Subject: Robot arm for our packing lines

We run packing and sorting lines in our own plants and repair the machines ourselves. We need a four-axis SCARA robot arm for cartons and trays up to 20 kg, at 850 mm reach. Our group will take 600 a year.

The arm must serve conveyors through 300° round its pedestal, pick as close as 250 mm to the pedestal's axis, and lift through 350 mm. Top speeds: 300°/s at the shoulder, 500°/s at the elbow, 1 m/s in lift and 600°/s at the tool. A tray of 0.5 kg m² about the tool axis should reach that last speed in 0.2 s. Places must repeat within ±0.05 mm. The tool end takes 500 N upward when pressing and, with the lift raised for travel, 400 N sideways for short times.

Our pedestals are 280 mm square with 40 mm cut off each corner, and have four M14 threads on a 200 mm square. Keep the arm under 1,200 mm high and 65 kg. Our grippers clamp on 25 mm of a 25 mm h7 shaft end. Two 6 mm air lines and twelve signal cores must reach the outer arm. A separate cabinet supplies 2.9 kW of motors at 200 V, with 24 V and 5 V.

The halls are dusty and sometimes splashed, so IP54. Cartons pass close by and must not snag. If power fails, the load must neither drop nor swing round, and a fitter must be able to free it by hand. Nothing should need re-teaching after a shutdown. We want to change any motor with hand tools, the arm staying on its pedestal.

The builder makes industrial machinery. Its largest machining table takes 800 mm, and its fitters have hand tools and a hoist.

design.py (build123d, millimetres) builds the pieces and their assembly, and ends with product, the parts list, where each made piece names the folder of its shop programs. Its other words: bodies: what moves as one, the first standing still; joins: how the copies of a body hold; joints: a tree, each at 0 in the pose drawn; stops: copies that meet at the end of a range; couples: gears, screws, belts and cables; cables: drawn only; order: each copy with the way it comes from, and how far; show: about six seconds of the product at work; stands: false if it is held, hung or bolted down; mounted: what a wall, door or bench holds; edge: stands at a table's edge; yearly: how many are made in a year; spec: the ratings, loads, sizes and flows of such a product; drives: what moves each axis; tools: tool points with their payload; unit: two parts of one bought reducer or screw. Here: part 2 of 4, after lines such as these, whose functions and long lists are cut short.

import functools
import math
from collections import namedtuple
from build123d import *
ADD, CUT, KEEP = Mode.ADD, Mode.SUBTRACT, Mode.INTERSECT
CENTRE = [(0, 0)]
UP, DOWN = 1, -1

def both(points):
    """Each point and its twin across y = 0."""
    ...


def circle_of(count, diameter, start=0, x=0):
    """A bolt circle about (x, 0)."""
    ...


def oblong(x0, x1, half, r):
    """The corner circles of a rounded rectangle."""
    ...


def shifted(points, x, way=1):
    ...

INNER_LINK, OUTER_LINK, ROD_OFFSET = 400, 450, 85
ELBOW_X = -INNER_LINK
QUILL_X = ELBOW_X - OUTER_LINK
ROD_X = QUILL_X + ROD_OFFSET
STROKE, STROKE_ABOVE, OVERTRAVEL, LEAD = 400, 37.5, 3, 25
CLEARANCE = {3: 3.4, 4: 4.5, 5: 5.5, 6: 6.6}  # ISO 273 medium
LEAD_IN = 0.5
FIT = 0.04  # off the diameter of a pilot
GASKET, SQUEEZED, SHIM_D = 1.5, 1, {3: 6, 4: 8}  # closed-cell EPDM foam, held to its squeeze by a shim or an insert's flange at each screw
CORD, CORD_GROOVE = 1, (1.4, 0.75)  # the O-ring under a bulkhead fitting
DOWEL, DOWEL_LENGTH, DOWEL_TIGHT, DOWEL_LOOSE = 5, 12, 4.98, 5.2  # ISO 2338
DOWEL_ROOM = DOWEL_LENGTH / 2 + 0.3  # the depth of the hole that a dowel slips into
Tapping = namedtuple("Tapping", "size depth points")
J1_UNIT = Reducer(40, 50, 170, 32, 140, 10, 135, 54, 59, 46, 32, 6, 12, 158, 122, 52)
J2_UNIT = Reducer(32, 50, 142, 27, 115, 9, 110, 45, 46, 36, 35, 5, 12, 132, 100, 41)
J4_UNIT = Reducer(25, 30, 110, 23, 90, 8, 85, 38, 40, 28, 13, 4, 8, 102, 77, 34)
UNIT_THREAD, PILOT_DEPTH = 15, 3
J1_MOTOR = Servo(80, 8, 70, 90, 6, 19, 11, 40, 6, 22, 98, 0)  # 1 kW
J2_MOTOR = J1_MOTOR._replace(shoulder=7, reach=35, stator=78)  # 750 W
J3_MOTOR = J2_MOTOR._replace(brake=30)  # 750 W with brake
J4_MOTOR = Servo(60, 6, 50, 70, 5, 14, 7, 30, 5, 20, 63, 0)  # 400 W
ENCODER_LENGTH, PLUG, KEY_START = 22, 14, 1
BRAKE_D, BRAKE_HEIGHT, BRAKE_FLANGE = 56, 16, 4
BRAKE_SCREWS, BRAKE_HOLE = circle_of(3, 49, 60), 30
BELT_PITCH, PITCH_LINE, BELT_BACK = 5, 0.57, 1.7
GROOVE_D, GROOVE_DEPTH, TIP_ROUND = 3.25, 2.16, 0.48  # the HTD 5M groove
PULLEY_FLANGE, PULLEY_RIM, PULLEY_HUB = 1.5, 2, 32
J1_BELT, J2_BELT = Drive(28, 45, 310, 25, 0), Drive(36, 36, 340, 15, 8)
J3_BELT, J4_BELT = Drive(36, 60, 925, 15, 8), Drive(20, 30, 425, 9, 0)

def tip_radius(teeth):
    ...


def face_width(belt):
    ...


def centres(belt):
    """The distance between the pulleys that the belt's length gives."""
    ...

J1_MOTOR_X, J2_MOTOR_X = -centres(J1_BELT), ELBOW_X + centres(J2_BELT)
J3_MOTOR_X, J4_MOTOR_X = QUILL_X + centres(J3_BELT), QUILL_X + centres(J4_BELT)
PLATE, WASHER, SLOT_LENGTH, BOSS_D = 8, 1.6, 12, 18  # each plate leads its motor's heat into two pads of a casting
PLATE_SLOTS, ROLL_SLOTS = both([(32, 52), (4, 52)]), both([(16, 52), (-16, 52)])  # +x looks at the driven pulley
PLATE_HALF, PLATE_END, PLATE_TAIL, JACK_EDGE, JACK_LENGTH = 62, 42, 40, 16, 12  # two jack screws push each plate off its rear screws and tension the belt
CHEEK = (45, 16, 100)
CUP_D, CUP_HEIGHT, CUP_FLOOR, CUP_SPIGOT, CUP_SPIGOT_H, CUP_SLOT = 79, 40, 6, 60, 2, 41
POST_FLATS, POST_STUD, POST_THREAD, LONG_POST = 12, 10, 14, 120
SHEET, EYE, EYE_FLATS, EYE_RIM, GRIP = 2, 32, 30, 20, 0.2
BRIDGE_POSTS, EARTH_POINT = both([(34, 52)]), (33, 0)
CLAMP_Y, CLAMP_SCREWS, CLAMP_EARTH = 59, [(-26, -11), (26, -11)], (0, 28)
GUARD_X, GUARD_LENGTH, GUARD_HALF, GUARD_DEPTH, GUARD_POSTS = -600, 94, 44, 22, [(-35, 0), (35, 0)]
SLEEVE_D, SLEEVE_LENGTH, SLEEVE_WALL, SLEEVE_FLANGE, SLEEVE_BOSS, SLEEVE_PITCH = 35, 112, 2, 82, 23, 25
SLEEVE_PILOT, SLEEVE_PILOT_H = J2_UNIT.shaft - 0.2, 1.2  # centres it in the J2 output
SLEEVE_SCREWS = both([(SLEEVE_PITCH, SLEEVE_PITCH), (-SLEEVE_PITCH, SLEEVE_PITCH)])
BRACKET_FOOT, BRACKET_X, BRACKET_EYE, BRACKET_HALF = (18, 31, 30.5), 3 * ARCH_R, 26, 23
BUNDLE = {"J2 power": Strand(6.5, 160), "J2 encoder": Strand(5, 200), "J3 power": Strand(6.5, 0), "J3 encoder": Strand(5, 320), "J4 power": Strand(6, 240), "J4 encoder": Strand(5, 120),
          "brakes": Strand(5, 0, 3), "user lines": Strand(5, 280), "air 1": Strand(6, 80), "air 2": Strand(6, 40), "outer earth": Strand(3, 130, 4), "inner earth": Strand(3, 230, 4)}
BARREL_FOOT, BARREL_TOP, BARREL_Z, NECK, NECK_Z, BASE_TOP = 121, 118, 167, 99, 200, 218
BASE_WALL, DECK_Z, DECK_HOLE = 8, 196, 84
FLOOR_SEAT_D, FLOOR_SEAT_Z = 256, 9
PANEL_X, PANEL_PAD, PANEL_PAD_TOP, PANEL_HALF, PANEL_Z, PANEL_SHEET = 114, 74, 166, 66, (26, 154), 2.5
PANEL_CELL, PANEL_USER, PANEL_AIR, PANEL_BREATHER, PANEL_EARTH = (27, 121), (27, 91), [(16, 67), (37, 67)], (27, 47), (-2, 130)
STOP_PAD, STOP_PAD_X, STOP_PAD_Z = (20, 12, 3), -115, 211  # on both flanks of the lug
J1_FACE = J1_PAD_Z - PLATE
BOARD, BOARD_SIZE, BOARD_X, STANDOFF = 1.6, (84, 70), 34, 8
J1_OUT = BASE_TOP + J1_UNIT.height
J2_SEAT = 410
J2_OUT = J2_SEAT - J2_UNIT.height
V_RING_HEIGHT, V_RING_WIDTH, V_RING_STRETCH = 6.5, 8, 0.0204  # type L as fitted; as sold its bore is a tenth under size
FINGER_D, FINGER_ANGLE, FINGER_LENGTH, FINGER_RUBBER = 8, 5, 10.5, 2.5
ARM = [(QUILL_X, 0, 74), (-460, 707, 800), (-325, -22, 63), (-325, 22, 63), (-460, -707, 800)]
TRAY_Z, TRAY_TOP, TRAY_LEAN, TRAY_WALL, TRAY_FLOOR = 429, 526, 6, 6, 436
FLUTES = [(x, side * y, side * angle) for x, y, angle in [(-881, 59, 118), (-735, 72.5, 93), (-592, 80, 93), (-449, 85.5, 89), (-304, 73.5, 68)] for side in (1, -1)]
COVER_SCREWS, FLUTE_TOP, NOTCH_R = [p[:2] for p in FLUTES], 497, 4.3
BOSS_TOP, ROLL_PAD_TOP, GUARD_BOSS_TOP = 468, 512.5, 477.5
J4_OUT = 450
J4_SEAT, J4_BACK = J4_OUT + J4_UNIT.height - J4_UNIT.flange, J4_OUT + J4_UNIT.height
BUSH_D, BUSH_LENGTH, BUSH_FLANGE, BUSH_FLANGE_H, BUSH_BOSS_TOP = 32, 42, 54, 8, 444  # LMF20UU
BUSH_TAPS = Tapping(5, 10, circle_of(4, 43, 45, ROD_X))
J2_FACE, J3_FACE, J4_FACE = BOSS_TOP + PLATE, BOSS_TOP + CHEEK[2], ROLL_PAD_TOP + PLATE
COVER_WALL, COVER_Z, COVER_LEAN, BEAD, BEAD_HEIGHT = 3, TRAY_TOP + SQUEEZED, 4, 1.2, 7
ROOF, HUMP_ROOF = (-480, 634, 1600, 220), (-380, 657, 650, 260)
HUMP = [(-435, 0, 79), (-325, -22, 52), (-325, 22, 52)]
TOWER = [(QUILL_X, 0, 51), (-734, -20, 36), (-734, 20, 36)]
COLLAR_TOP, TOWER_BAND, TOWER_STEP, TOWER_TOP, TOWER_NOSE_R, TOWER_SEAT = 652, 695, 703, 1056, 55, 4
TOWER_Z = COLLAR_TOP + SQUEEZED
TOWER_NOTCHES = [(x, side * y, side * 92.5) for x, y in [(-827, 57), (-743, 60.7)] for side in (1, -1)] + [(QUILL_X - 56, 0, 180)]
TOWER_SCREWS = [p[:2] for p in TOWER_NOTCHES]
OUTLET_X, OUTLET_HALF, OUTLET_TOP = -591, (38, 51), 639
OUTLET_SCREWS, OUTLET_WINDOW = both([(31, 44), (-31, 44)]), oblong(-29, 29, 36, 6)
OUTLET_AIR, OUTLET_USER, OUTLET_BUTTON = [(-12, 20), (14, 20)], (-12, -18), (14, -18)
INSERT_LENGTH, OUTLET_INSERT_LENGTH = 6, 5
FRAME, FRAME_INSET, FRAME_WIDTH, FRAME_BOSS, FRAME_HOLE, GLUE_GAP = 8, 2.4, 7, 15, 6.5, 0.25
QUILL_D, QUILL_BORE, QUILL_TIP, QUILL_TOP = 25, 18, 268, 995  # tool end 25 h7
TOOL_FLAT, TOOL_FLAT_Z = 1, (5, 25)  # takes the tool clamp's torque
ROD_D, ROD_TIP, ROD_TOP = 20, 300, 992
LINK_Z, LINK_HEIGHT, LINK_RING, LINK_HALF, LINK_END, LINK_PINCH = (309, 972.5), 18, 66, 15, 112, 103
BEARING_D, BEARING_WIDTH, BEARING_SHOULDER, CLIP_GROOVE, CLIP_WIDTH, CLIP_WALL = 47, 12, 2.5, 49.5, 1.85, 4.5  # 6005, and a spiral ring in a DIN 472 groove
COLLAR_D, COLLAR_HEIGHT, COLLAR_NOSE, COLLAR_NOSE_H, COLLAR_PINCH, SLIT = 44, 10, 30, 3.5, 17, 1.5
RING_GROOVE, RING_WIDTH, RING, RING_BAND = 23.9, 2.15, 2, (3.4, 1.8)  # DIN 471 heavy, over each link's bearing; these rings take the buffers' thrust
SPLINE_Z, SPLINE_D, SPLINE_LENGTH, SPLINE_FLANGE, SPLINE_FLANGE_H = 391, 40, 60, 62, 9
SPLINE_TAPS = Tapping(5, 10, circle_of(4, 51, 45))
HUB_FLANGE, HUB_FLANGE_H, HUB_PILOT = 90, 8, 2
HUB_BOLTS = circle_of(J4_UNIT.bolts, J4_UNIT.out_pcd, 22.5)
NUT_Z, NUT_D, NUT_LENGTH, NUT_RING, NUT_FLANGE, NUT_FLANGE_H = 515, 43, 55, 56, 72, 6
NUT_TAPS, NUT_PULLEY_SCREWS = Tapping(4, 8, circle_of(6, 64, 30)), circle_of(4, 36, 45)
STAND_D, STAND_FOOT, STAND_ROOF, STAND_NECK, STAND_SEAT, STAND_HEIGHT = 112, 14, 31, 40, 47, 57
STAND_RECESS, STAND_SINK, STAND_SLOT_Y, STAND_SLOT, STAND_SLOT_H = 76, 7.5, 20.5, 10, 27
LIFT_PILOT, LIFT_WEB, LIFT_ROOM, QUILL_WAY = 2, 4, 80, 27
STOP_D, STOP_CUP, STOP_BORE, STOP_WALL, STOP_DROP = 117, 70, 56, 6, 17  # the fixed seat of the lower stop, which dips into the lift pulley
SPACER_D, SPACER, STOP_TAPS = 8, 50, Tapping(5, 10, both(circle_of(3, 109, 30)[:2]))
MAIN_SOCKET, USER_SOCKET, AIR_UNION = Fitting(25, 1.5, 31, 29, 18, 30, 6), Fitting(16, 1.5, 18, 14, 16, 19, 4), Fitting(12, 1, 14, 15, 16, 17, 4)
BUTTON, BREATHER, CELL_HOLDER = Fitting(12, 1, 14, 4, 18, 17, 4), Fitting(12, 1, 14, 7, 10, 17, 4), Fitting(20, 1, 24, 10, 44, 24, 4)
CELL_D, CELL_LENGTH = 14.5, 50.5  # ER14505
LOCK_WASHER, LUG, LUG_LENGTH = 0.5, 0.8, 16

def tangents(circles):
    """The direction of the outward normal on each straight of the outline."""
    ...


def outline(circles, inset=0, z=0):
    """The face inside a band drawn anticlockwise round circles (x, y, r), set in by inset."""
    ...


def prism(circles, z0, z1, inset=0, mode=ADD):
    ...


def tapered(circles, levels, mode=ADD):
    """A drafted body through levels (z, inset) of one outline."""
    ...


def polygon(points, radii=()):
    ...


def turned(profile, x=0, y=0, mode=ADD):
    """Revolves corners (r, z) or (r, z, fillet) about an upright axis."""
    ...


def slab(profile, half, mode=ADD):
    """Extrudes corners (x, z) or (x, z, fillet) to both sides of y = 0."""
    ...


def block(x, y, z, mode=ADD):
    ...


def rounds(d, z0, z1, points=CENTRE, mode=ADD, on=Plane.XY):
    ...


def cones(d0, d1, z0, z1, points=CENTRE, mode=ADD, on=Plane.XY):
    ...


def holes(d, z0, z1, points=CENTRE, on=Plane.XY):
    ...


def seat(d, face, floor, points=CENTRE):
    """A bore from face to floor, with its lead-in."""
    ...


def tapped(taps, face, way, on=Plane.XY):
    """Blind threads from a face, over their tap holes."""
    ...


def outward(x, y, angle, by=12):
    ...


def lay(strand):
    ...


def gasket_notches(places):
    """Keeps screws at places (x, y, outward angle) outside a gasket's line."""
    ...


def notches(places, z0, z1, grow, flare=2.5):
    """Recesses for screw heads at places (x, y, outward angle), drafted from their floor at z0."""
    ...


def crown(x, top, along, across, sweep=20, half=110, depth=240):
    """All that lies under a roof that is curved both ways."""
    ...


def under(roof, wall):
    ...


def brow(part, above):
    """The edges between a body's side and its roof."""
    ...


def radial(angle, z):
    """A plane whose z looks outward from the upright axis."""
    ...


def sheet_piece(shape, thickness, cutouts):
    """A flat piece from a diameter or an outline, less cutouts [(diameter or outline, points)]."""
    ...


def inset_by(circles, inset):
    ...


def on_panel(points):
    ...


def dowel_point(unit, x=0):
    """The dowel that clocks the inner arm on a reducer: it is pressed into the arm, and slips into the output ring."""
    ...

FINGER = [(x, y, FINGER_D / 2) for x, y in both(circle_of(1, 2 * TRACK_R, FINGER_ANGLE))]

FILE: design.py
# ================================================================ covers
def cover_body(wall):
    """The main cover's outside, or with wall the room inside it."""
    foot, high = COVER_Z - wall, COLLAR_TOP + 10
    lean = lambda z: wall + (z - COVER_Z) * math.tan(math.radians(COVER_LEAN))
    edge = 1 if wall else 4
    with BuildPart() as hump:
        tapered(HUMP, [(590, wall - 1), (high, wall + 8)])
        add(crown(*under(HUMP_ROOF, wall), depth=100), mode=KEEP)
        fillet(brow(hump.part, 600), edge + 2)
    with BuildPart() as pad:
        tapered(inset_by(oblong(OUTLET_X - OUTLET_HALF[0], OUTLET_X + OUTLET_HALF[0], OUTLET_HALF[1], 7), wall), [(600, -2), (OUTLET_TOP - wall, 0)])
    with BuildPart() as body:
        tapered(ARM, [(foot, lean(foot)), (high, lean(high))])
        add(crown(*under(ROOF, wall)), mode=KEEP)
        fillet(brow(body.part, COVER_Z + 10), edge / 2 + 0.5)
        add([hump.part, pad.part])
        tapered(TOWER, [(560, wall - 16), (COLLAR_TOP - wall, wall - 12.5)])
    return body.part


@functools.cache
def main_cover_skin():
    with BuildPart() as skin:
        add(cover_body(0))
        tapered(ARM, [(COVER_Z, -BEAD), (COVER_Z + BEAD_HEIGHT - 2, 0.3 - BEAD), (COVER_Z + BEAD_HEIGHT, 0.7)])
        holes(5, COLLAR_TOP - INSERT_LENGTH - 2.5, COLLAR_TOP, TOWER_SCREWS)
        holes(4, OUTLET_TOP - 6.5, OUTLET_TOP, shifted(OUTLET_SCREWS, OUTLET_X))
    return skin.part


@functools.cache
def main_cover_room():
    """The inside of the main cover, with its windows and the rebate for its frame."""
    outlet = shifted(OUTLET_SCREWS, OUTLET_X)
    with BuildPart() as room:
        add(cover_body(COVER_WALL))
        tapered(ARM, [(COVER_Z - COVER_WALL, FRAME_INSET - GLUE_GAP - 0.25), (COVER_Z + FRAME, FRAME_INSET - GLUE_GAP)])
        cones(10, 10.5, COLLAR_TOP - INSERT_LENGTH - 4.5, COLLAR_TOP, TOWER_SCREWS, CUT)
        cones(8.4, 8.8, OUTLET_TOP - 8.5, OUTLET_TOP, outlet, CUT)
        tapered(TOWER, [(COLLAR_TOP - 10, 2.5), (COLLAR_TOP + 2, 3)])
        tapered([(OUTLET_X + x, y, r) for x, y, r in OUTLET_WINDOW], [(OUTLET_TOP - 10, -0.4), (OUTLET_TOP + 2, 0)])
    return room.part


def make_main_cover():
    with BuildPart() as cover:
        add(main_cover_skin())
        add(main_cover_room(), mode=CUT)
    return cover.part


def make_cover_frame():
    """Bonded into the main cover's rim, which it stiffens; it holds the inserts."""
    plain = outline(ARM, FRAME_INSET + FRAME_WIDTH)
    with BuildSketch(mode=Mode.PRIVATE) as opening:
        add(plain)
        with Locations(*COVER_SCREWS):
            Circle(FRAME_BOSS / 2, mode=CUT)
        fillet(opening.vertices(Select.LAST).filter_by(lambda v: plain.outer_wire().distance_to(v) < 0.01), 4)
    with BuildPart() as frame:
        prism(ARM, 0, FRAME, FRAME_INSET)
        extrude(opening.sketch, FRAME, dir=(0, 0, 1), mode=CUT)
        holes(5, 0, FRAME_HOLE, COVER_SCREWS)
    return frame.part


def make_cover_gasket():
    with BuildPart() as gasket:
        prism(ARM, 0, GASKET, 0.3)
        prism(ARM, 0, GASKET, TRAY_WALL, CUT)
        rounds(FRAME_BOSS, 0, GASKET, COVER_SCREWS)
        prism(ARM, 0, GASKET, 0.3, KEEP)
        gasket_notches(FLUTES)
    return gasket.part


def tower_body(wall):
    """The quill cover's outside, or with wall the room inside it."""
    nose = (QUILL_X + 5, TOWER_TOP - TOWER_NOSE_R, TOWER_NOSE_R)
    side = Plane.XZ.offset(-80) * outline([nose, (-1000, 600, 10), (-600, 600, 10), (-600, TOWER_TOP - 14, 10)], wall)
    with BuildPart() as body:
        tapered(TOWER, [(TOWER_Z - wall, wall - 9), (TOWER_BAND - wall / 2, wall - 6.5), (TOWER_STEP - wall / 2, wall), (TOWER_TOP + 5, wall + 7)])
        extrude(side, 160, dir=(0, -1, 0), mode=KEEP)
        fillet(brow(body.part, TOWER_TOP - 60), 9 - wall)
    return body.part


@functools.cache
def quill_cover_skin():
    with BuildPart() as skin:
        add(tower_body(0))
        notches(TOWER_NOTCHES, TOWER_Z + TOWER_SEAT, TOWER_STEP + 2, 0.5, 3)
    return skin.part


@functools.cache
def quill_cover_room():
    with BuildPart() as room:
        add(tower_body(COVER_WALL))
        for x, y, angle in TOWER_NOTCHES:
            tapered([(x, y, NOTCH_R + 2.6), (*outward(x, y, angle), NOTCH_R + 5.6)], [(TOWER_Z - COVER_WALL, 0), (TOWER_STEP + 2, -0.6)], CUT)
        rounds(CLEARANCE[4], TOWER_Z - COVER_WALL, TOWER_Z + TOWER_SEAT + 1, TOWER_SCREWS)
    return room.part


def make_quill_cover():
    with BuildPart() as cover:
        add(quill_cover_skin())
        add(quill_cover_room(), mode=CUT)
    return cover.part


def make_tower_gasket():
    with BuildPart() as gasket:
        prism(TOWER, 0, GASKET, -9)
        prism(TOWER, 0, GASKET, 2.4, CUT)
        gasket_notches(TOWER_NOTCHES)
    return gasket.part


OUTLET = oblong(-OUTLET_HALF[0], OUTLET_HALF[0], OUTLET_HALF[1], 7)


def make_outlet_plate():
    return sheet_piece(OUTLET, SHEET, [(CLEARANCE[3], OUTLET_SCREWS), (AIR_UNION.thread + 0.4, OUTLET_AIR), (USER_SOCKET.thread + 0.4, [OUTLET_USER]), (BUTTON.thread + 0.4, [OUTLET_BUTTON])])


def make_outlet_gasket():
    return sheet_piece(inset_by(OUTLET, 0.5), GASKET, [(SHIM_D[3], OUTLET_SCREWS), (OUTLET_WINDOW, CENTRE)])


# ================================================================ drive train, all
def motor_bolts(motor):
    return circle_of(4, motor.pcd, 45)


def slot(x, y):
    travel = (SLOT_LENGTH - CLEARANCE[6]) / 2
    return [(x - travel, y, CLEARANCE[6] / 2), (x + travel, y, CLEARANCE[6] / 2)]


def jack_points(points):
    """The edge of a plate behind its rear slots, and the places (y, z) of the jack screws in it."""
    return points[-1][0] - JACK_EDGE, [(y, PLATE / 2) for _, y in points[2:]]


def slots(points):
    """A plate's slots, with the threads of its jack screws."""
    edge, jacks = jack_points(points)
    for point in points:
        prism(slot(*point), 0, PLATE, mode=CUT)
    holes(4, edge, edge + JACK_EDGE, jacks, Plane.YZ)


def make_motor_plate():
    """Takes an 80 mm servo flange, and slides in its slots to tension the belt."""
    edge = jack_points(PLATE_SLOTS)[0]
    side = [(PLATE_END, PLATE_HALF), (edge, PLATE_HALF), (edge, PLATE_TAIL), (-PLATE_TAIL, PLATE_TAIL)]
    with BuildPart() as plate:
        extrude(polygon([(x, y, 0) for x, y in side] + [(x, -y, 0) for x, y in side[::-1]], (6, 6, 3, 8, 8, 3, 6, 6)), PLATE, dir=(0, 0, 1))
        holes(J1_MOTOR.pilot, 0, PLATE)
        holes(J1_MOTOR.bolt, 0, PLATE, motor_bolts(J1_MOTOR))
        slots(PLATE_SLOTS)
    return plate.part


def make_roll_motor_plate():
    """Centres a 60 mm servo flange on one face and the brake's cup on the other."""
    edge = jack_points(ROLL_SLOTS)[0]
    with BuildPart() as plate:
        prism(oblong(edge, -edge, PLATE_HALF, 6), 0, PLATE)
        holes(J4_MOTOR.pilot, 0, PLATE)
        holes(CUP_SPIGOT, PLATE - CUP_SPIGOT_H - 0.5, PLATE)
        holes(CLEARANCE[J4_MOTOR.bolt], 0, PLATE, motor_bolts(J4_MOTOR))
        slots(ROLL_SLOTS)
    return plate.part


CHEEK_HOLES = [(side * (PLATE_SLOTS[0][0] - PLATE_SLOTS[2][0]) / 2, 0) for side in (1, -1)]


def make_motor_cheek():
    """Two of them carry the J3 motor's plate, and lead its heat down into the tray."""
    length, width, height = CHEEK
    with BuildPart() as cheek:
        block((-length / 2, length / 2), (-width / 2, width / 2), (0, height))
        holes(CLEARANCE[6], 0, height, CHEEK_HOLES)
    return cheek.part


CUP_TOP, CUP_TAPS = CUP_HEIGHT + CUP_SPIGOT_H, Tapping(J4_MOTOR.bolt, 13, motor_bolts(J4_MOTOR))
CUP_PROFILE = [(BRAKE_HOLE / 2, 0), (CUP_D / 2 - LEAD_IN, 0), (CUP_D / 2, LEAD_IN), (CUP_D / 2, CUP_HEIGHT), ((CUP_SPIGOT - FIT) / 2, CUP_HEIGHT), ((CUP_SPIGOT - FIT) / 2, CUP_TOP - LEAD_IN),
               ((CUP_SPIGOT - FIT) / 2 - LEAD_IN, CUP_TOP), (BRAKE_D / 2 + LEAD_IN, CUP_TOP), (BRAKE_D / 2, CUP_TOP - LEAD_IN), (BRAKE_D / 2, CUP_FLOOR), (BRAKE_HOLE / 2, CUP_FLOOR)]


def make_brake_cup():
    """Centres the J4 brake on its motor's shaft; the belt and the brake's lead leave by the slot."""
    with BuildPart() as cup:
        turned(CUP_PROFILE)
        block((-CUP_D, CUP_D), (-CUP_SLOT / 2, CUP_SLOT / 2), (CUP_FLOOR + BRAKE_FLANGE, CUP_TOP), CUT)
        holes(3, 0, CUP_FLOOR, BRAKE_SCREWS)
        tapped(CUP_TAPS, CUP_HEIGHT, DOWN)
    return cup.part


POST_TAP = Tapping(6, POST_THREAD, CENTRE)
POST_STUD_PROFILE = [(2.3, -POST_STUD), (3, 0.7 - POST_STUD), (3, -2), (2.3, -2), (2.3, 0)]


def make_long_post():
    with BuildPart() as post:
        with BuildSketch():
            RegularPolygon(POST_FLATS / 2, 6, major_radius=False)
        extrude(amount=LONG_POST)
        turned([(0, -POST_STUD), *POST_STUD_PROFILE, (0, 0)])
        tapped(POST_TAP, LONG_POST, DOWN)
    return post.part


def groove_radius(teeth):
    return tip_radius(teeth) - GROOVE_DEPTH + GROOVE_D / 2


def flange_radius(teeth):
    return round(tip_radius(teeth) + PULLEY_RIM, 1)


@functools.cache
def tooth_section(teeth):
    with BuildSketch(mode=Mode.PRIVATE) as section:
        Circle(tip_radius(teeth))
        with PolarLocations(groove_radius(teeth), teeth):
            Circle(GROOVE_D / 2, mode=CUT)
        fillet(section.vertices(), TIP_ROUND)
    return section.sketch


def cut_rim(teeth, z0, z1):
    """Cuts a blank's rim down to its teeth."""
    with BuildSketch(mode=Mode.PRIVATE) as waste:
        Circle(flange_radius(teeth) + 1)
        add(tooth_section(teeth), mode=CUT)
    extrude(Pos(0, 0, z0) * waste.sketch, z1 - z0, dir=(0, 0, 1), mode=CUT)


def belt_start(belt, motor):
    """From a motor's face to the far side of its pulley's teeth."""
    return motor.shoulder + PULLEY_FLANGE + face_width(belt)


J1_COLLAR = BASE_TOP - J1_UNIT.end - J1_FACE - belt_start(J1_BELT, J1_MOTOR)
J2_COLLAR = J2_FACE - belt_start(J2_BELT, J2_MOTOR) - J2_SEAT - J2_UNIT.end
J4_COLLAR = J4_FACE - belt_start(J4_BELT, J4_MOTOR) - J4_BACK - J4_UNIT.end


def pulley_screws(unit):
    return circle_of(6, unit.pulley_pcd)


def input_pulley_blank(unit, belt, collar):
    """It sits on the hollow shaft's end at z = 0, inside its flange."""
    flange, pilot, top = flange_radius(belt.driven), unit.shaft / 2, collar + face_width(belt)
    return [(pilot + LEAD_IN, -PILOT_DEPTH), (flange, -PILOT_DEPTH), (flange, top), (unit.bore / 2, top), (unit.bore / 2, 0), (pilot, 0), (pilot, LEAD_IN - PILOT_DEPTH)]


def input_pulley(unit, belt, collar):
    with BuildPart() as pulley:
        turned(input_pulley_blank(unit, belt, collar))
        cut_rim(belt.driven, collar, collar + face_width(belt))
        holes(CLEARANCE[3], 0, collar + face_width(belt), pulley_screws(unit))
    return pulley.part


def make_j1_input_pulley():
    return input_pulley(J1_UNIT, J1_BELT, J1_COLLAR)


def make_j2_input_pulley():
    return input_pulley(J2_UNIT, J2_BELT, J2_COLLAR)


def make_j4_input_pulley():
    return input_pulley(J4_UNIT, J4_BELT, J4_COLLAR)


def make_pulley_flange():
    """The lower flange of the J1 input pulley, which hangs under its reducer."""
    return sheet_piece(2 * flange_radius(J1_BELT.driven), PULLEY_FLANGE, [(J1_UNIT.bore - 2, CENTRE), (CLEARANCE[3], pulley_screws(J1_UNIT))])


LIFT_TOP, LIFT_FLANGE = J3_FACE + belt_start(J3_BELT, J3_MOTOR) - NUT_Z - NUT_LENGTH, flange_radius(J3_BELT.driven)
LIFT_TEETH = (LIFT_TOP - face_width(J3_BELT), LIFT_TOP)
LIFT_BLANK = [(NUT_D / 2 + LEAD_IN, -LIFT_PILOT), (LIFT_FLANGE, -LIFT_PILOT), (LIFT_FLANGE, LIFT_TOP), (LIFT_ROOM / 2, LIFT_TOP), (LIFT_ROOM / 2, LIFT_WEB), (QUILL_WAY / 2, LIFT_WEB), (QUILL_WAY / 2, 0),
              (NUT_D / 2, 0), (NUT_D / 2, LEAD_IN - LIFT_PILOT)]


def make_lift_pulley():
    """A cup on the screw nut's end, with its flange under the belt."""
    with BuildPart() as pulley:
        turned(LIFT_BLANK)
        cut_rim(J3_BELT.driven, *LIFT_TEETH)
        holes(CLEARANCE[5], 0, LIFT_WEB, NUT_PULLEY_SCREWS)
    return pulley.part


STOP_TOP = STOP_DROP + STOP_WALL
STOP_PROFILE = [(QUILL_WAY / 2, 0), (STOP_CUP / 2 - LEAD_IN, 0), (STOP_CUP / 2, LEAD_IN), (STOP_CUP / 2, STOP_DROP), (STOP_D / 2, STOP_DROP), (STOP_D / 2, STOP_TOP), (STOP_BORE / 2 + LEAD_IN, STOP_TOP),
                (STOP_BORE / 2, STOP_TOP - LEAD_IN), (STOP_BORE / 2, STOP_WALL), (QUILL_WAY / 2, STOP_WALL)]


def make_stop_seat():
    """Takes the quill's buffer at the bottom of the stroke; it stands still over the turning pulley."""
    with BuildPart() as stop:
        turned(STOP_PROFILE)
        holes(CLEARANCE[5], STOP_DROP, STOP_TOP, STOP_TAPS.points)
    return stop.part


def make_belt_guard():
    """A channel over the J3 belt, under the outlet; the slack of the user lines lies on its back, z = 0."""
    side = [(GUARD_HALF, 0), (GUARD_HALF, GUARD_DEPTH), (GUARD_HALF - SHEET, GUARD_DEPTH), (GUARD_HALF - SHEET, SHEET)]
    section = [(-GUARD_LENGTH / 2, y, z) for y, z in side + [(-y, z) for y, z in side[::-1]]]
    with BuildPart() as guard:
        extrude(polygon(section, (2 * SHEET, 0, 0, SHEET, SHEET, 0, 0, 2 * SHEET)), GUARD_LENGTH, dir=(1, 0, 0))
        holes(CLEARANCE[6], 0, SHEET, GUARD_POSTS)
    return guard.part


HUB_HEIGHT = J4_OUT - SPLINE_Z - SPLINE_FLANGE_H
HUB_PROFILE = [(SPLINE_D / 2 + LEAD_IN, 0), (SPLINE_FLANGE / 2 - LEAD_IN, 0), (SPLINE_FLANGE / 2, LEAD_IN), (SPLINE_FLANGE / 2, HUB_HEIGHT - HUB_FLANGE_H), (HUB_FLANGE / 2, HUB_HEIGHT - HUB_FLANGE_H),
               (HUB_FLANGE / 2, HUB_HEIGHT + HUB_PILOT), (J4_UNIT.out / 2 + LEAD_IN, HUB_HEIGHT + HUB_PILOT), (J4_UNIT.out / 2, HUB_HEIGHT + HUB_PILOT - LEAD_IN), (J4_UNIT.out / 2, HUB_HEIGHT),
               (SPLINE_D / 2, HUB_HEIGHT), (SPLINE_D / 2, LEAD_IN)]


def make_spline_hub():
    """Ties the spline nut to the roll reducer's output."""
    with BuildPart() as hub:
        turned(HUB_PROFILE)
        holes(CLEARANCE[4], HUB_HEIGHT - HUB_FLANGE_H, HUB_HEIGHT, HUB_BOLTS)
        tapped(SPLINE_TAPS, 0, UP)
    return hub.part


STAND_PROFILE = [(J4_UNIT.pilot / 2 + LEAD_IN, 0), (STAND_D / 2 - LEAD_IN, 0), (STAND_D / 2, LEAD_IN), (STAND_D / 2, STAND_NECK), (STOP_D / 2, STAND_NECK), (STOP_D / 2, STAND_HEIGHT),
                 (STAND_RECESS / 2, STAND_HEIGHT), (STAND_RECESS / 2, STAND_SEAT), (NUT_RING / 2 + LEAD_IN, STAND_SEAT), (NUT_RING / 2, STAND_SEAT - LEAD_IN), (NUT_RING / 2, STAND_ROOF),
                 (J4_UNIT.pilot / 2, STAND_ROOF), (J4_UNIT.pilot / 2, LEAD_IN)]
STAND_BOLTS = circle_of(J4_UNIT.bolts, J4_UNIT.bolt_pcd)


def make_nut_bracket():
    """Centres the screw nut on the roll reducer; its two slots go down over the roll belt."""
    with BuildPart() as bracket:
        turned(STAND_PROFILE)
        for y in (STAND_SLOT_Y, -STAND_SLOT_Y):
            block((0, STAND_D), (y - STAND_SLOT / 2, y + STAND_SLOT / 2), (0, STAND_SLOT_H), CUT)
        holes(CLEARANCE[4], 0, STAND_FOOT, STAND_BOLTS)
        holes(STAND_SINK, STAND_FOOT, STAND_HEIGHT, STAND_BOLTS)
        tapped(NUT_TAPS, STAND_SEAT, DOWN)
        tapped(STOP_TAPS, STAND_HEIGHT, DOWN)
    return bracket.part


# ================================================================ quill group
LINK_SINK = 5.5


def link_plan():
    with BuildSketch(mode=Mode.PRIVATE) as plan:
        Circle(LINK_RING / 2)
        Rectangle(LINK_END, 2 * LINK_HALF, align=(Align.MIN, Align.CENTER))
        fillet(plan.vertices().filter_by(lambda v: 0 < v.X < LINK_RING / 2), 8)
        fillet(plan.vertices().group_by(Axis.X)[-1], 2)
    return plan.sketch


def make_link():
    groove, pinch = BEARING_SHOULDER + BEARING_WIDTH, [(LINK_PINCH, LINK_HEIGHT / 2)]
    with BuildPart() as link:
        extrude(link_plan(), LINK_HEIGHT)
        holes(BEARING_D - 5, 0, LINK_HEIGHT)
        seat(BEARING_D, LINK_HEIGHT, BEARING_SHOULDER)
        holes(CLIP_GROOVE, groove, groove + CLIP_WIDTH)
        seat(ROD_D, LINK_HEIGHT, 0, [(ROD_OFFSET, 0)])
        block((ROD_OFFSET, LINK_END), (-SLIT / 2, SLIT / 2), (0, LINK_HEIGHT), CUT)
        holes(9.5, LINK_HALF - LINK_SINK, LINK_HALF, pinch, Plane.XZ)
        holes(CLEARANCE[5], 0, LINK_HALF, pinch, Plane.XZ)
        holes(5, 0, -LINK_HALF, pinch, Plane.XZ)
        holes(5, 0, LINK_HALF, [(ROD_OFFSET, LINK_HEIGHT / 2)], Plane.XZ)
    return link.part


COLLAR_TOP_Z, COLLAR_SEAT = COLLAR_NOSE_H + COLLAR_HEIGHT, 5
COLLAR_SCREW = [(COLLAR_PINCH, COLLAR_NOSE_H + COLLAR_HEIGHT / 2)]

COLLAR_PROFILE = [(QUILL_D / 2 + LEAD_IN, 0), (COLLAR_NOSE / 2, 0), (COLLAR_NOSE / 2, COLLAR_NOSE_H), (COLLAR_D / 2 - LEAD_IN, COLLAR_NOSE_H), (COLLAR_D / 2, COLLAR_NOSE_H + LEAD_IN), (COLLAR_D / 2, COLLAR_TOP_Z - LEAD_IN),
                  (COLLAR_D / 2 - LEAD_IN, COLLAR_TOP_Z), (QUILL_D / 2 + LEAD_IN, COLLAR_TOP_Z), (QUILL_D / 2, COLLAR_TOP_Z - LEAD_IN), (QUILL_D / 2, LEAD_IN)]


def make_collar():
    """A slit clamp whose nose bears on a bearing's inner ring."""
    with BuildPart() as collar:
        turned(COLLAR_PROFILE)
        block((0, COLLAR_D), (-SLIT / 2, SLIT / 2), (0, COLLAR_TOP_Z), CUT)
        extrude(Plane.XZ * outline([(*COLLAR_SCREW[0], 4), (COLLAR_D, COLLAR_SCREW[0][1], 4)], 0, COLLAR_SEAT), COLLAR_D, dir=(0, -1, 0), mode=CUT)
        holes(CLEARANCE[4], 0, COLLAR_SEAT, COLLAR_SCREW, Plane.XZ)
        holes(4, 0, -COLLAR_D, COLLAR_SCREW, Plane.XZ)
    return collar.part


def make_guide_rod():
    with BuildPart() as rod:
        rounds(ROD_D, 0, ROD_TOP - ROD_TIP)
        chamfer(rod.edges().filter_by(GeomType.CIRCLE), LEAD_IN)
    return rod.part


# ================================================================ harness hardware, all
def sleeve_radius(z):
    return SLEEVE_D / 2 + z * math.tan(math.radians(0.55))


def sleeve_pilot():
    r = SLEEVE_PILOT / 2
    return revolved([(r - 1.8, 0), (r - 1.7, -SLEEVE_PILOT_H), (r - 0.1, -SLEEVE_PILOT_H), (r, 0)])


def make_cable_sleeve():
    """Keeps the harness off a reducer's fast hollow shaft."""
    tip, flange = sleeve_radius(-SLEEVE_LENGTH), SLEEVE_WALL + 0.5
    with BuildPart() as sleeve:
        turned([(tip - SLEEVE_WALL + 0.3, -SLEEVE_LENGTH), (tip, -SLEEVE_LENGTH), (SLEEVE_D / 2, 0), (SLEEVE_FLANGE / 2, 0), (SLEEVE_FLANGE / 2, flange), (sleeve_radius(flange) - SLEEVE_WALL + 0.3, flange, 2)])
        add(sleeve_pilot())
        cones(10, 9, flange, SLEEVE_BOSS, SLEEVE_SCREWS)
        cones(CLEARANCE[4], CLEARANCE[4] + 0.5, 0, SLEEVE_BOSS, SLEEVE_SCREWS, CUT)
    return sleeve.part


def eye_section():
    """A grommet's hole; the flats take the harness's twist."""
    with BuildSketch(mode=Mode.PRIVATE) as eye:
        Circle(EYE / 2)
        Rectangle(EYE + 2, EYE_FLATS, mode=KEEP)
    return eye.sketch


def make_harness_bracket():
    start, end, half = BRACKET_FOOT
    with BuildPart() as bracket:
        slab([(start + 2, 0), (BRACKET_X + SHEET, 0, 2 * SHEET), (BRACKET_X + SHEET, BRACKET_EYE), (BRACKET_X, BRACKET_EYE), (BRACKET_X, SHEET, SHEET), (start + 2, SHEET)], BRACKET_HALF)
        prism(oblong(start, end, half, 3), 0, SHEET)
        rounds(2 * BRACKET_HALF, BRACKET_X, BRACKET_X + SHEET, [(0, BRACKET_EYE)], on=Plane.YZ)
        extrude(Location((BRACKET_X, 0, BRACKET_EYE), (0, 90, 0)) * eye_section(), SHEET, dir=(1, 0, 0), mode=CUT)
        holes(CLEARANCE[4], 0, SHEET, SLEEVE_SCREWS[:2])
    return bracket.part


BRIDGE = [(0, 0, EYE_RIM), *[(x, y, 9) for x, y in BRIDGE_POSTS[::-1]]]


def make_harness_bridge():
    with BuildPart() as bridge:
        prism(BRIDGE, 0, SHEET)
        extrude(eye_section(), SHEET, mode=CUT)
        holes(CLEARANCE[6], 0, SHEET, BRIDGE_POSTS)
        holes(4, 0, SHEET, [EARTH_POINT])
    return bridge.part


def make_harness_plate():
    """Holds the harness where it comes down from its arch in the outer arm."""
    with BuildPart() as plate:
        prism([(x, y, 9) for x, y in (*CLAMP_SCREWS, CLAMP_EARTH)], 0, SHEET)
        extrude(eye_section(), SHEET, mode=CUT)
        holes(CLEARANCE[6], 0, SHEET, CLAMP_SCREWS)
        holes(4, 0, SHEET, [CLAMP_EARTH])
    return plate.part


# ================================================================ bought parts
def revolved(profile):
    with BuildPart() as piece:
        turned(profile)
    return piece.part


def ring(bore, outside, z0, z1):
    return revolved([(bore / 2, z0), (outside / 2, z0), (outside / 2, z1), (bore / 2, z1)])


def hexagon(flats, z0, z1, mode=ADD):
    extrude(polygon([(x, y, z0) for x, y in circle_of(6, flats / math.cos(math.pi / 6))]), z1 - z0, dir=(0, 0, 1), mode=mode)


KEY_SIZE = {3: 2.5, 4: 3, 5: 4, 6: 5}


def shank(d, length):
    return [(0, -length), (0.38 * d, -length), (d / 2, 0.12 * d - length)]


@functools.cache
def cap_screw(d, length):
    head = {3: 5.5, 4: 7, 5: 8.5, 6: 10}[d] / 2
    with BuildPart() as screw:
        turned([*shank(d, length), (d / 2, 0), (head, 0), (head, 0.9 * d), (0.9 * head, d), (0, d)])
        hexagon(KEY_SIZE[d], 0.45 * d, d, CUT)
    return screw.part


@functools.cache
def button_screw(d, length):
    head, high = 0.95 * d, 0.55 * d
    with BuildPart() as screw:
        turned([*shank(d, length), (d / 2, 0), (head, 0), (head, 0.15 * high), (0.9 * head, 0.4 * high), (0.41 * head, high), (0, high)])
        hexagon(KEY_SIZE[d] - 0.5, 0.35 * high, high, CUT)
    return screw.part


@functools.cache
def set_screw(d, length):
    with BuildPart() as screw:
        turned([*shank(d, length), (d / 2, 0), (0, 0)])
        hexagon(d / 2, -0.39 * length, 0, CUT)
    return screw.part


def make_port_plug():
    with BuildPart() as screw:
        turned([*shank(6, 10), (3, -3.72), (6.72, 0), (0, 0)])
        hexagon(4, -2.5, 0, CUT)
    return screw.part


def make_dowel():
    return revolved([(0, 0), (DOWEL * 0.4, 0), (DOWEL / 2, 0.75), (DOWEL / 2, DOWEL_LENGTH - 0.75), (DOWEL * 0.4, DOWEL_LENGTH), (0, DOWEL_LENGTH)])


def keyway_reach(motor):
    return motor.shaft / 2 + motor.key / 2 - 0.2  # DIN 6885


def set_screw_level(belt):
    """A pulley's set screw stands in its hub, or else in a groove between its teeth."""
    flanged = face_width(belt) + 2 * PULLEY_FLANGE
    return flanged + belt.hub / 2 if belt.hub else flanged / 2


def motor_pulley(belt, motor, flanges=2):
    """A stock HTD pulley, bored and keyed; its first flange lies on the shaft's shoulder."""
    end = face_width(belt) + flanges * PULLEY_FLANGE
    with BuildPart() as pulley:
        rounds(2 * flange_radius(belt.driver), 0, end)
        cut_rim(belt.driver, PULLEY_FLANGE, PULLEY_FLANGE + face_width(belt))
        if belt.hub:
            rounds(PULLEY_HUB, end, end + belt.hub)
        seat(motor.shaft, 0, motor.reach)
        block((0, keyway_reach(motor)), (-motor.key / 2, motor.key / 2), (0, motor.reach), CUT)
        holes(4, 0, PULLEY_HUB, on=radial(90, set_screw_level(belt)))
    return pulley.part


def make_key(motor):
    """DIN 6885 A, lying in its shaft's keyway on +x; the shaft's shoulder is z = 0."""
    r, top = motor.key / 2, keyway_reach(motor) - 0.3
    with BuildPart() as key:
        extrude(Plane.YZ * outline([(0, KEY_START + r, r), (0, KEY_START + motor.key_length - r, r)], 0, top - motor.key), motor.key, dir=(1, 0, 0))
    return key.part


def motor_section(motor, z0, z1, inset=0, relieved=True):
    half = motor.frame / 2 - inset
    extrude(polygon([(sx * a, sy * b, z0) for sx, sy, pair in ((1, 1, 0), (-1, 1, 1), (-1, -1, 0), (1, -1, 1)) for a, b in [(half, half - 5), (half - 5, half)][::1 - 2 * pair]]), z1 - z0, dir=(0, 0, 1))
    if relieved:
        for x, y in motor_bolts(motor):
            prism([(x, y, motor.bolt + 1), (1.5 * x, 1.5 * y, 2 * motor.bolt + 1)], z0, z1, mode=CUT)


def plug_centre(motor, kind):
    """The middle of a motor's power, brake or encoder plug."""
    side = motor.frame / 4 - 3
    y, z = {"power": (side, 25 - motor.stator), "brake": (0, -motor.stator - motor.brake / 2), "encoder": (-side, -motor.stator - motor.brake - ENCODER_LENGTH / 2)}[kind]
    return Vector(motor.frame / 2 + PLUG / 2, y, z)


def motor_plug(motor, kind):
    x, y, z = plug_centre(motor, kind)
    block((x - PLUG / 2 - 3, x + PLUG / 2), (y - PLUG / 2, y + PLUG / 2), (z - PLUG / 2, z + PLUG / 2))


def make_stator(motor):
    """The case with its winding and both bearings; the flange's face is z = 0."""
    with BuildPart() as case:
        motor_section(motor, -motor.stator, -motor.flange)
        motor_section(motor, -motor.flange, 0, relieved=False)
        rounds(motor.pilot - FIT, 0, PILOT_DEPTH)
        holes(CLEARANCE[motor.bolt], -motor.flange, 0, motor_bolts(motor))
        holes(motor.shaft + 3.06, -motor.stator, PILOT_DEPTH)
        holes(0.55 * motor.frame + 1, 11.95 - motor.stator, -13.95)
        motor_plug(motor, "power")
    return case.part


def make_rotor(motor):
    journal, drum, shaft, tail = motor.shaft / 2 + 1.5, 0.275 * motor.frame, (motor.shaft - FIT / 2) / 2, -motor.stator - motor.brake - 10
    with BuildPart() as rotor:
        turned([(0, tail), (journal, tail), (journal, 12 - motor.stator), (drum, 12 - motor.stator), (drum, -14), (journal, -14), (journal, motor.shoulder), (shaft, motor.shoulder),
                (shaft, motor.reach - LEAD_IN), (shaft - LEAD_IN, motor.reach), (0, motor.reach)])
        add(Pos(0, 0, motor.shoulder) * make_key(motor), mode=CUT)
    return rotor.part


def make_motor_brake(motor):
    with BuildPart() as brake:
        motor_section(motor, -motor.stator - motor.brake, -motor.stator)
        holes(motor.shaft + 3.1, -motor.stator - motor.brake, -motor.stator)
        motor_plug(motor, "brake")
    return brake.part


def make_encoder(motor):
    top = -motor.stator - motor.brake
    with BuildPart() as encoder:
        motor_section(motor, top - ENCODER_LENGTH, top, 1.5)
        holes(motor.shaft + 4, top - 11, top)
        motor_plug(motor, "encoder")
    return encoder.part


def make_roll_brake():
    pilot = (BRAKE_D - FIT) / 2
    with BuildPart() as brake:
        turned([(10.5, 0), (pilot, 0), (pilot, BRAKE_FLANGE), (21, BRAKE_FLANGE), (21, BRAKE_HEIGHT), (10.5, BRAKE_HEIGHT), (10.5, 13.05), (19, 13.05), (19, 10.95), (10.5, 10.95)])
        holes(CLEARANCE[3], 0, BRAKE_FLANGE, BRAKE_SCREWS)
        block((20, BRAKE_D / 2 - 1), (-4, 4), (BRAKE_FLANGE, BRAKE_HEIGHT - 3))
    return brake.part


def make_roll_brake_disc():
    bore = J4_MOTOR.shaft / 2 + 0.03
    with BuildPart() as disc:
        turned([(bore, 9), (10, 9), (10, 11), (18.5, 11), (18.5, 13), (10, 13), (10, 21), (bore + 1, 21), (bore, 20)])
        block((0, keyway_reach(J4_MOTOR)), (-J4_MOTOR.key / 2, J4_MOTOR.key / 2), (0, 21), CUT)
    return disc.part


def gear_radius(unit):
    """A strain-wave gear's size is its pitch diameter in tenths of an inch."""
    return unit.size * 1.27


def raceway(unit, side):
    r, z = unit.out / 2 + 0.025, unit.flange / 2
    return [(r + side * 0.025, z - 4.03), (r + side * 4.05, z), (r + side * 0.025, z + 4.03)]


def make_reducer_housing(unit):
    """The fixed flange with the input cover and the crossed rollers' outer race; its back is z = 0."""
    bore, pilot, outside = unit.shaft / 2 + 0.02, (unit.pilot - FIT) / 2, (unit.od - FIT) / 2
    with BuildPart() as housing:
        turned([(bore, -unit.pilot_h), (pilot - LEAD_IN, -unit.pilot_h), (pilot, LEAD_IN - unit.pilot_h), (pilot, 0), (outside, 0), (outside, unit.flange - 1), (outside - 1, unit.flange),
                (unit.out / 2 + 0.05, unit.flange), *raceway(unit, 1)[::-1], (unit.out / 2 + 0.05, 0.5), (bore, 0.5)])
        holes(CLEARANCE[unit.bolt], 0, unit.flange, circle_of(unit.bolts, unit.bolt_pcd))
    return housing.part


def make_crossed_rollers(unit):
    r, z = unit.out / 2 + 0.025, unit.flange / 2
    return revolved([(r - 4, z), (r, z - 4), (r + 4, z), (r, z + 4)])


def make_flexspline(unit):
    r, top = gear_radius(unit), unit.height - 10
    return revolved([(r, 0.5), (unit.out / 2 + 0.05, 0.5), (unit.out / 2 + 0.05, 1.3), (r + 0.8, 1.3), (r + 0.8, top), (r, top)])


def output_threads(unit, sleeve):
    taps = [Tapping(unit.bolt, UNIT_THREAD if sleeve else 11, circle_of(unit.bolts, unit.out_pcd, 180 / unit.bolts))]
    return taps + [Tapping(4, 8, SLEEVE_SCREWS)] * sleeve


def make_reducer_output(unit, sleeve=True):
    """The circular spline with the output flange and the inner race."""
    bore, gear, outside = unit.shaft / 2 + 0.02, gear_radius(unit) + 0.85, (unit.out - FIT) / 2
    with BuildPart() as output:
        turned([(gear, 2), (outside, 2), *raceway(unit, -1), (outside, unit.height - LEAD_IN), (outside - LEAD_IN, unit.height), (bore, unit.height), (bore, unit.height - 9), (gear, unit.height - 9)])
        for taps in output_threads(unit, sleeve):
            holes(taps.size, unit.height - taps.depth, unit.height, taps.points)
        if sleeve:
            holes(DOWEL_LOOSE, unit.height - DOWEL_ROOM, unit.height, dowel_point(unit))
    return output.part


def make_wave_generator(unit):
    shaft, cam, top = (unit.shaft - FIT) / 2, gear_radius(unit) - 0.05, unit.height - 9.05
    with BuildPart() as generator:
        turned([(unit.bore / 2, -unit.end), (shaft, -unit.end), (shaft, 0.55), (shaft + 3, 0.55), (shaft + 3, top - 12), (cam, top - 12), (cam, top - 2), (shaft + 3, top - 2), (shaft + 3, top), (shaft, top),
                (shaft, unit.height - 2), (unit.bore / 2, unit.height - 2)])
        holes(3, -unit.end, 9 - unit.end, pulley_screws(unit))
    return generator.part


def make_belt(belt):
    """From the driven pulley at the origin to the motor on +x."""
    wheels = [(0, 0, tip_radius(belt.driven)), (centres(belt), 0, tip_radius(belt.driver))]
    teeth = []
    for angle in tangents(wheels):
        a, b = (Vector(x + (r - 0.5) * math.cos(angle), y + (r - 0.5) * math.sin(angle)) for x, y, r in wheels)
        count = int(((b - a).length - 30) / BELT_PITCH) + 1
        teeth += [tuple((a + b) / 2 + (b - a).normalized() * BELT_PITCH * (k - (count - 1) / 2))[:2] for k in range(count)]
    with BuildPart() as band:
        prism(wheels, 0, belt.width, -BELT_BACK)
        prism(wheels, 0, belt.width, mode=CUT)
        rounds(3, 0, belt.width, teeth)
    return band.part


SPLINE_GROOVES = circle_of(4, QUILL_D + 0.6, 45)


def make_quill():
    """Hollow ball screw-spline: one helical race and four straight ones rise from a plain tool end, and run out at the top, where the nuts go on."""
    length, r, plain = QUILL_TOP - QUILL_TIP, QUILL_D / 2 - 0.01, 2 * LEAD + 10
    race = Face(Wire.make_circle(2, Plane((r + 0.7, 0, 0), x_dir=(1, 0, 0), z_dir=(0, 1, 0))))
    turn = Solid.sweep(race, Wire([Edge.make_helix(LEAD, LEAD, r + 0.7)]), is_frenet=True)
    with BuildPart() as quill:
        turned([(QUILL_BORE / 2, 0), (r - LEAD_IN, 0), (r, LEAD_IN), (r, length - LEAD_IN), (r - LEAD_IN, length), (QUILL_BORE / 2, length)])
        with Locations(*[Location((0, 0, plain + k * LEAD), (0, 0, 10)) for k in range(math.ceil((length - plain) / LEAD))]):
            add(turn, mode=CUT)
        holes(2.4, plain, length, SPLINE_GROOVES)
        for level in LINK_Z:
            groove = level + BEARING_SHOULDER + BEARING_WIDTH - QUILL_TIP
            turned([(RING_GROOVE / 2, groove), (QUILL_D, groove), (QUILL_D, groove + RING_WIDTH), (RING_GROOVE / 2, groove + RING_WIDTH)], mode=CUT)
        block((-r, r), (r - TOOL_FLAT, QUILL_D), TOOL_FLAT_Z, CUT)
    return quill.part


def make_spline_nut():
    body = (SPLINE_D - FIT) / 2
    with BuildPart() as nut:
        turned([(QUILL_D / 2 + 0.02, 0), (SPLINE_FLANGE / 2, 0), (SPLINE_FLANGE / 2, SPLINE_FLANGE_H), (body, SPLINE_FLANGE_H), (body, SPLINE_LENGTH - 1), (body - 1, SPLINE_LENGTH), (QUILL_D / 2 + 0.02, SPLINE_LENGTH)])
        holes(CLEARANCE[5], 0, SPLINE_FLANGE_H, SPLINE_TAPS.points)
        holes(9.5, 0, 5.4, SPLINE_TAPS.points)
    return nut.part


NUT_SEAT = J4_BACK + STAND_SEAT - NUT_Z


def make_screw_nut():
    r = (NUT_D - FIT) / 2
    with BuildPart() as nut:
        turned([(QUILL_D / 2 + 0.02, 0), (r, 0), (r, 9), (r + 2.5, 9), (r + 2.5, NUT_SEAT + 1), (r, NUT_SEAT + 1), (r, NUT_LENGTH), (QUILL_D / 2 + 0.02, NUT_LENGTH)])
        holes(5, NUT_LENGTH - 10, NUT_LENGTH, NUT_PULLEY_SCREWS)
    return nut.part


def make_screw_nut_bearing():
    r, body, top = NUT_D / 2 + 0.02, (NUT_RING - FIT) / 2, NUT_SEAT + NUT_FLANGE_H
    with BuildPart() as bearing:
        turned([(r, 4), (body - LEAD_IN, 4), (body, 4 + LEAD_IN), (body, NUT_SEAT), (NUT_FLANGE / 2, NUT_SEAT), (NUT_FLANGE / 2, top), (r, top), (r, NUT_SEAT + 1.03), (r + 2.5, NUT_SEAT + 1.03), (r + 2.5, 8.97), (r, 8.97)])
        holes(CLEARANCE[4], NUT_SEAT, top, NUT_TAPS.points)
    return bearing.part


def make_rod_bush():
    bore, body = ROD_D / 2 + 0.02, (BUSH_D - FIT) / 2
    with BuildPart() as bush:
        turned([(bore, 0), (BUSH_FLANGE / 2, 0), (BUSH_FLANGE / 2, BUSH_FLANGE_H), (body, BUSH_FLANGE_H), (body, BUSH_LENGTH - 1), (body - 1, BUSH_LENGTH), (bore, BUSH_LENGTH)])
        holes(CLEARANCE[5], 0, BUSH_FLANGE_H, shifted(BUSH_TAPS.points, -ROD_X))
    return bush.part


def make_circlip():
    """Two turns of flat wire, which step over between its ends; it has no lugs, as the quill's circlip turns inside it."""
    wire, high, step = 0.85, CLIP_WIDTH - 0.1, 5
    rise = [(0, -step, 0), (0, step, high - wire), (0, step, high), (0, -step, wire)]
    with BuildPart() as clip:
        for z in (0, high - wire):
            rounds(CLIP_GROOVE + 1, z, z + wire)
        block((0, CLIP_GROOVE), (-step, step), (0, high), CUT)
        extrude(polygon(rise), CLIP_GROOVE, dir=(1, 0, 0))
        add(ring(CLIP_GROOVE - 2 * CLIP_WALL, CLIP_GROOVE, 0, high), mode=KEEP)
    return clip.part


def make_quill_circlip():
    """It tapers from its back to the two eyes that the pliers spread."""
    back, ends = RING_BAND
    eyes = both(circle_of(1, RING_GROOVE + 2 * back, 12))
    with BuildPart() as clip:
        rounds(RING_GROOVE + back + ends, 0, RING, [((ends - back) / 2, 0)])
        rounds(4.6, 0, RING, eyes)
        holes(2, 0, RING, eyes)
        holes(RING_GROOVE, 0, RING)
        block((0, QUILL_D), (-0.8, 0.8), (0, RING), CUT)
    return clip.part


def make_bearing_outer():
    """The outer ring with the balls and both seals, which lie back from its faces."""
    r, land, back = BEARING_D / 2, BEARING_D / 2 - 3.5, 0.4
    return revolved([(16.05, back), (land, back), (land, 0), (r, 0), (r, BEARING_WIDTH), (land, BEARING_WIDTH), (land, BEARING_WIDTH - back), (16.05, BEARING_WIDTH - back)])


def make_stop_sleeve():
    """A length of urethane tube, stretched over the dog's finger."""
    with BuildPart() as sleeve:
        prism(FINGER, 0, FINGER_LENGTH, -FINGER_RUBBER)
        prism(FINGER, 0, FINGER_LENGTH, 0.1, CUT)
    return sleeve.part


def make_stop_pad():
    length, height, thickness = STOP_PAD
    return sheet_piece(oblong(-length / 2, length / 2, height / 2, 2), thickness, [])


def make_v_ring(shaft):
    """Its bore is under size, and stretches onto a reducer's housing; its back is z = 0, and its lip presses on the inner arm."""
    r, tip = (1 - V_RING_STRETCH) * shaft / 2, shaft / 2 + V_RING_HEIGHT
    return revolved([(r, 0), (tip - 1, 0), (tip - 1, 5.5), (tip - 4, 6), (tip, V_RING_WIDTH - 0.7), (tip - 0.5, V_RING_WIDTH + 0.3), (tip - 5, 7), (r, 7)])


def make_o_ring(fitting):
    with BuildPart() as o_ring:
        Torus((fitting.thread + 1 + CORD) / 2, CORD / 2)
    return o_ring.part


def make_insert(d, length):
    """Its flange stands on z = 0, as high as the squeezed gasket."""
    flange = SHIM_D[d] / 2
    return revolved([(d / 2, -length), (d / 2 + 0.55, -length), (d / 2 + 0.55, 0), (flange, 0), (flange, SQUEEZED), (d / 2, SQUEEZED)])


def make_standoff():
    return revolved([(0, 0), (2.1, 0), (2.1, STANDOFF), (1.5, STANDOFF), (1.5, SHEET), (0, SHEET)])


def make_wiper(shaft, outside, height):
    """Its closed face is z = 0, and its lip looks out of the housing; the rubber jacket is oversize."""
    r, far, web = shaft / 2, outside / 2 + 0.1, height / 4
    return revolved([(r + 0.6, 0), (far, 0), (far, height), (far - web, height), (far - web, web), (r + 1.6, web), (r + 1.2, height - 0.5), (r - 0.5, height - 1)])


def make_tube_plug(bore, outside):
    r = bore / 2
    barbs = [corner for z in (-1, -4, -7) for corner in ((r - 0.5, z), (r + 0.05, z), (r + 0.05, z - 1), (r - 0.5, z - 2))]
    return revolved([(0, 1.5), (outside / 2 - 0.5, 1.5), (outside / 2 - 0.5, 0), (r - 0.5, 0), *barbs, (r - 1.5, -9), (r - 1.5, 0), (0, 0)])


def make_earth_stud():
    return revolved([(0, 0), (2, 0), (2, 11.52), (1.55, 12), (0, 12)])


def make_earth_lug():
    """A ring terminal with its barrel on +y."""
    with BuildPart() as lug:
        prism([(0, 0, 4), (0, 9, 2)], 0, LUG)
        holes(4.3, 0, LUG)
        rounds(4, -LUG_LENGTH, -8, [(0, 2)], on=Plane.XZ)
    return lug.part


def make_earth_nut():
    with BuildPart() as nut:
        hexagon(7, 0, 3.2)
        turned([(2, 0), (3.5, 0), (4.05, 0.43), (4.05, 2.77), (3.5, 3.2), (2, 3.2)], mode=KEEP)
    return nut.part


def make_grommet():
    """Grips each cable of the bundle by itself."""
    with BuildPart() as grommet:
        extrude(eye_section(), SHEET)
        for lip in (-2, SHEET):
            rounds(EYE + 3, lip, lip + 2)
        for strand in BUNDLE.values():
            holes(strand.d - GRIP, -2, SHEET + 2, [lay(strand)])
    return grommet.part


def sealed_flange(fitting, height):
    """The corners of a fitting from its inner end to the rim of its flange, which holds an O-ring."""
    thread, (width, depth) = fitting.thread / 2, CORD_GROOVE
    groove, rim = thread + 0.5, max(fitting.body / 2, thread + 2.5)
    return [(0, -fitting.inside), (thread, -fitting.inside), (thread, 0), (groove, 0), (groove, depth), (groove + width, depth), (groove + width, 0), (rim, 0), (rim, height)]


def make_fitting(fitting):
    """A bulkhead socket or air union; z = 0 is the panel's face."""
    r, mouth = fitting.body / 2, fitting.body / 4
    with BuildPart() as piece:
        turned([*sealed_flange(fitting, 3), (r - 1.5, 3), (r - 1.5, fitting.out / 3), (r, fitting.out / 3), (r, fitting.out, r / 3), (mouth, fitting.out), (mouth, 6), (0, 6)])
        if fitting is AIR_UNION:
            holes(4, -fitting.inside, 6)
    return piece.part


def make_locknut(fitting):
    with BuildPart() as nut:
        hexagon(fitting.flats, -fitting.nut, 0)
        holes(fitting.thread, -fitting.nut, 0)
    return nut.part


def make_breather():
    """Its head is a sintered filter."""
    with BuildPart() as breather:
        turned([*sealed_flange(BREATHER, 2), (BREATHER.body / 2, 2), (BREATHER.body / 2, BREATHER.out, 2), (0, BREATHER.out)])
        holes(8, -BREATHER.inside, BREATHER.out - 2)
    return breather.part


CELL_FLOOR, CELL_FLANGE = CELL_HOLDER.out - 0.5 - CELL_LENGTH, 4


def make_cell_holder():
    thread, bore = CELL_HOLDER.thread / 2, CELL_D / 2 + 0.3
    return revolved([*sealed_flange(CELL_HOLDER, CELL_FLANGE), (thread, CELL_FLANGE), (thread, CELL_HOLDER.out - 1), (bore, CELL_HOLDER.out - 1), (bore, CELL_FLOOR), (0, CELL_FLOOR)])


def make_cell_cap():
    thread, r, roof = CELL_HOLDER.thread / 2, CELL_HOLDER.body / 2, CELL_HOLDER.out
    return revolved([(thread, CELL_FLANGE), (r, CELL_FLANGE), (r, roof + 2, 1), (0, roof + 2), (0, roof - 0.5), (3, roof - 0.5), (3, roof), (thread, roof)])


def make_cell():
    return revolved([(0, 0), (CELL_D / 2, 0), (CELL_D / 2, CELL_LENGTH - 1.3), (2.7, CELL_LENGTH - 1.3), (2.7, CELL_LENGTH), (0, CELL_LENGTH)])


def make_release_button():
    with BuildPart() as button:
        turned([*sealed_flange(BUTTON, BUTTON.out / 2), (4.5, BUTTON.out / 2), (4.5, BUTTON.out, 1), (0, BUTTON.out)])
    return button.part


# ================================================================ places
OVER, OVER_X = Rotation(0, 180, 0), Rotation(180, 0, 0)


def at(frame, points, z=0, way=UP):
    """Places at points of a frame, with their z along the frame's or against it."""
    return [frame * Pos(x, y, z) * (OVER if way == DOWN else Location()) for x, y in points]


WORLD = Location()
J1_GEAR, J2_GEAR, J4_GEAR = Pos(0, 0, BASE_TOP), Pos(ELBOW_X, 0, J2_SEAT) * OVER, Pos(QUILL_X, 0, J4_BACK) * OVER
J1_DRIVE, J2_DRIVE = Pos(J1_MOTOR_X, 0, J1_FACE) * Rotation(0, 0, -90), Pos(J2_MOTOR_X, 0, J2_FACE) * OVER
J3_DRIVE, J4_DRIVE = Pos(J3_MOTOR_X, 0, J3_FACE), Pos(J4_MOTOR_X, 0, J4_FACE) * OVER_X
J1_INPUT, J2_INPUT, J4_INPUT = (gear * Pos(0, 0, -unit.end) * OVER for gear, unit in ((J1_GEAR, J1_UNIT), (J2_GEAR, J2_UNIT), (J4_GEAR, J4_UNIT)))
J1_SLEEVE, J2_SLEEVE = Pos(0, 0, J1_OUT) * Rotation(0, 0, 180), Pos(ELBOW_X, 0, J2_OUT) * OVER_X
PLATES = [Pos(J1_MOTOR_X, 0, J1_FACE), J2_DRIVE, J3_DRIVE * Rotation(0, 0, 180), Pos(J4_MOTOR_X, 0, J4_FACE) * OVER]
ON_BOSS, IN_GROOVE = Pos(0, 0, SLEEVE_BOSS), Pos(0, 0, CORD_GROOVE[1] / 2)
BASE_BRIDGE, ARM_CLAMP = Pos(0, 0, DECK_Z - LONG_POST - SHEET), Pos(ELBOW_X, CLAMP_Y, TRAY_TOP + SHEET) * OVER_X
J1_EYE_Z, J2_EYE_Z = J1_OUT + SLEEVE_BOSS + BRACKET_EYE, J2_OUT - SLEEVE_BOSS - BRACKET_EYE
GROMMETS = [BASE_BRIDGE, Location((-BRACKET_X, 0, J1_EYE_Z), (0, -90, 0)), Location((ELBOW_X + BRACKET_X + SHEET, 0, J2_EYE_Z), (0, -90, 0)), ARM_CLAMP]
DOG_PLACE = J2_GEAR * Pos(0, 0, J2_UNIT.flange)
GUARD_TOP, SPACER_Z = GUARD_BOSS_TOP + LONG_POST + SHEET, J4_BACK + STAND_HEIGHT
FLOOR_Z = FLOOR_SEAT_Z - SQUEEZED - SHEET
BOARD_PLACE = Pos(BOARD_X, 0, FLOOR_Z + STANDOFF)
PANEL_PLACE = Plane.YZ.location * Pos(0, sum(PANEL_Z) / 2, PANEL_X + SQUEEZED)
OUTLET_PLACE = Pos(OUTLET_X, 0, OUTLET_TOP + SQUEEZED)
CELL_PLACE = at(PANEL_PLACE, on_panel([PANEL_CELL]), PANEL_SHEET)[0]
CUP_PLACE = Pos(J4_MOTOR_X, 0, ROLL_PAD_TOP - CUP_HEIGHT)
BRAKE_PLACE = CUP_PLACE * Pos(0, 0, CUP_FLOOR)
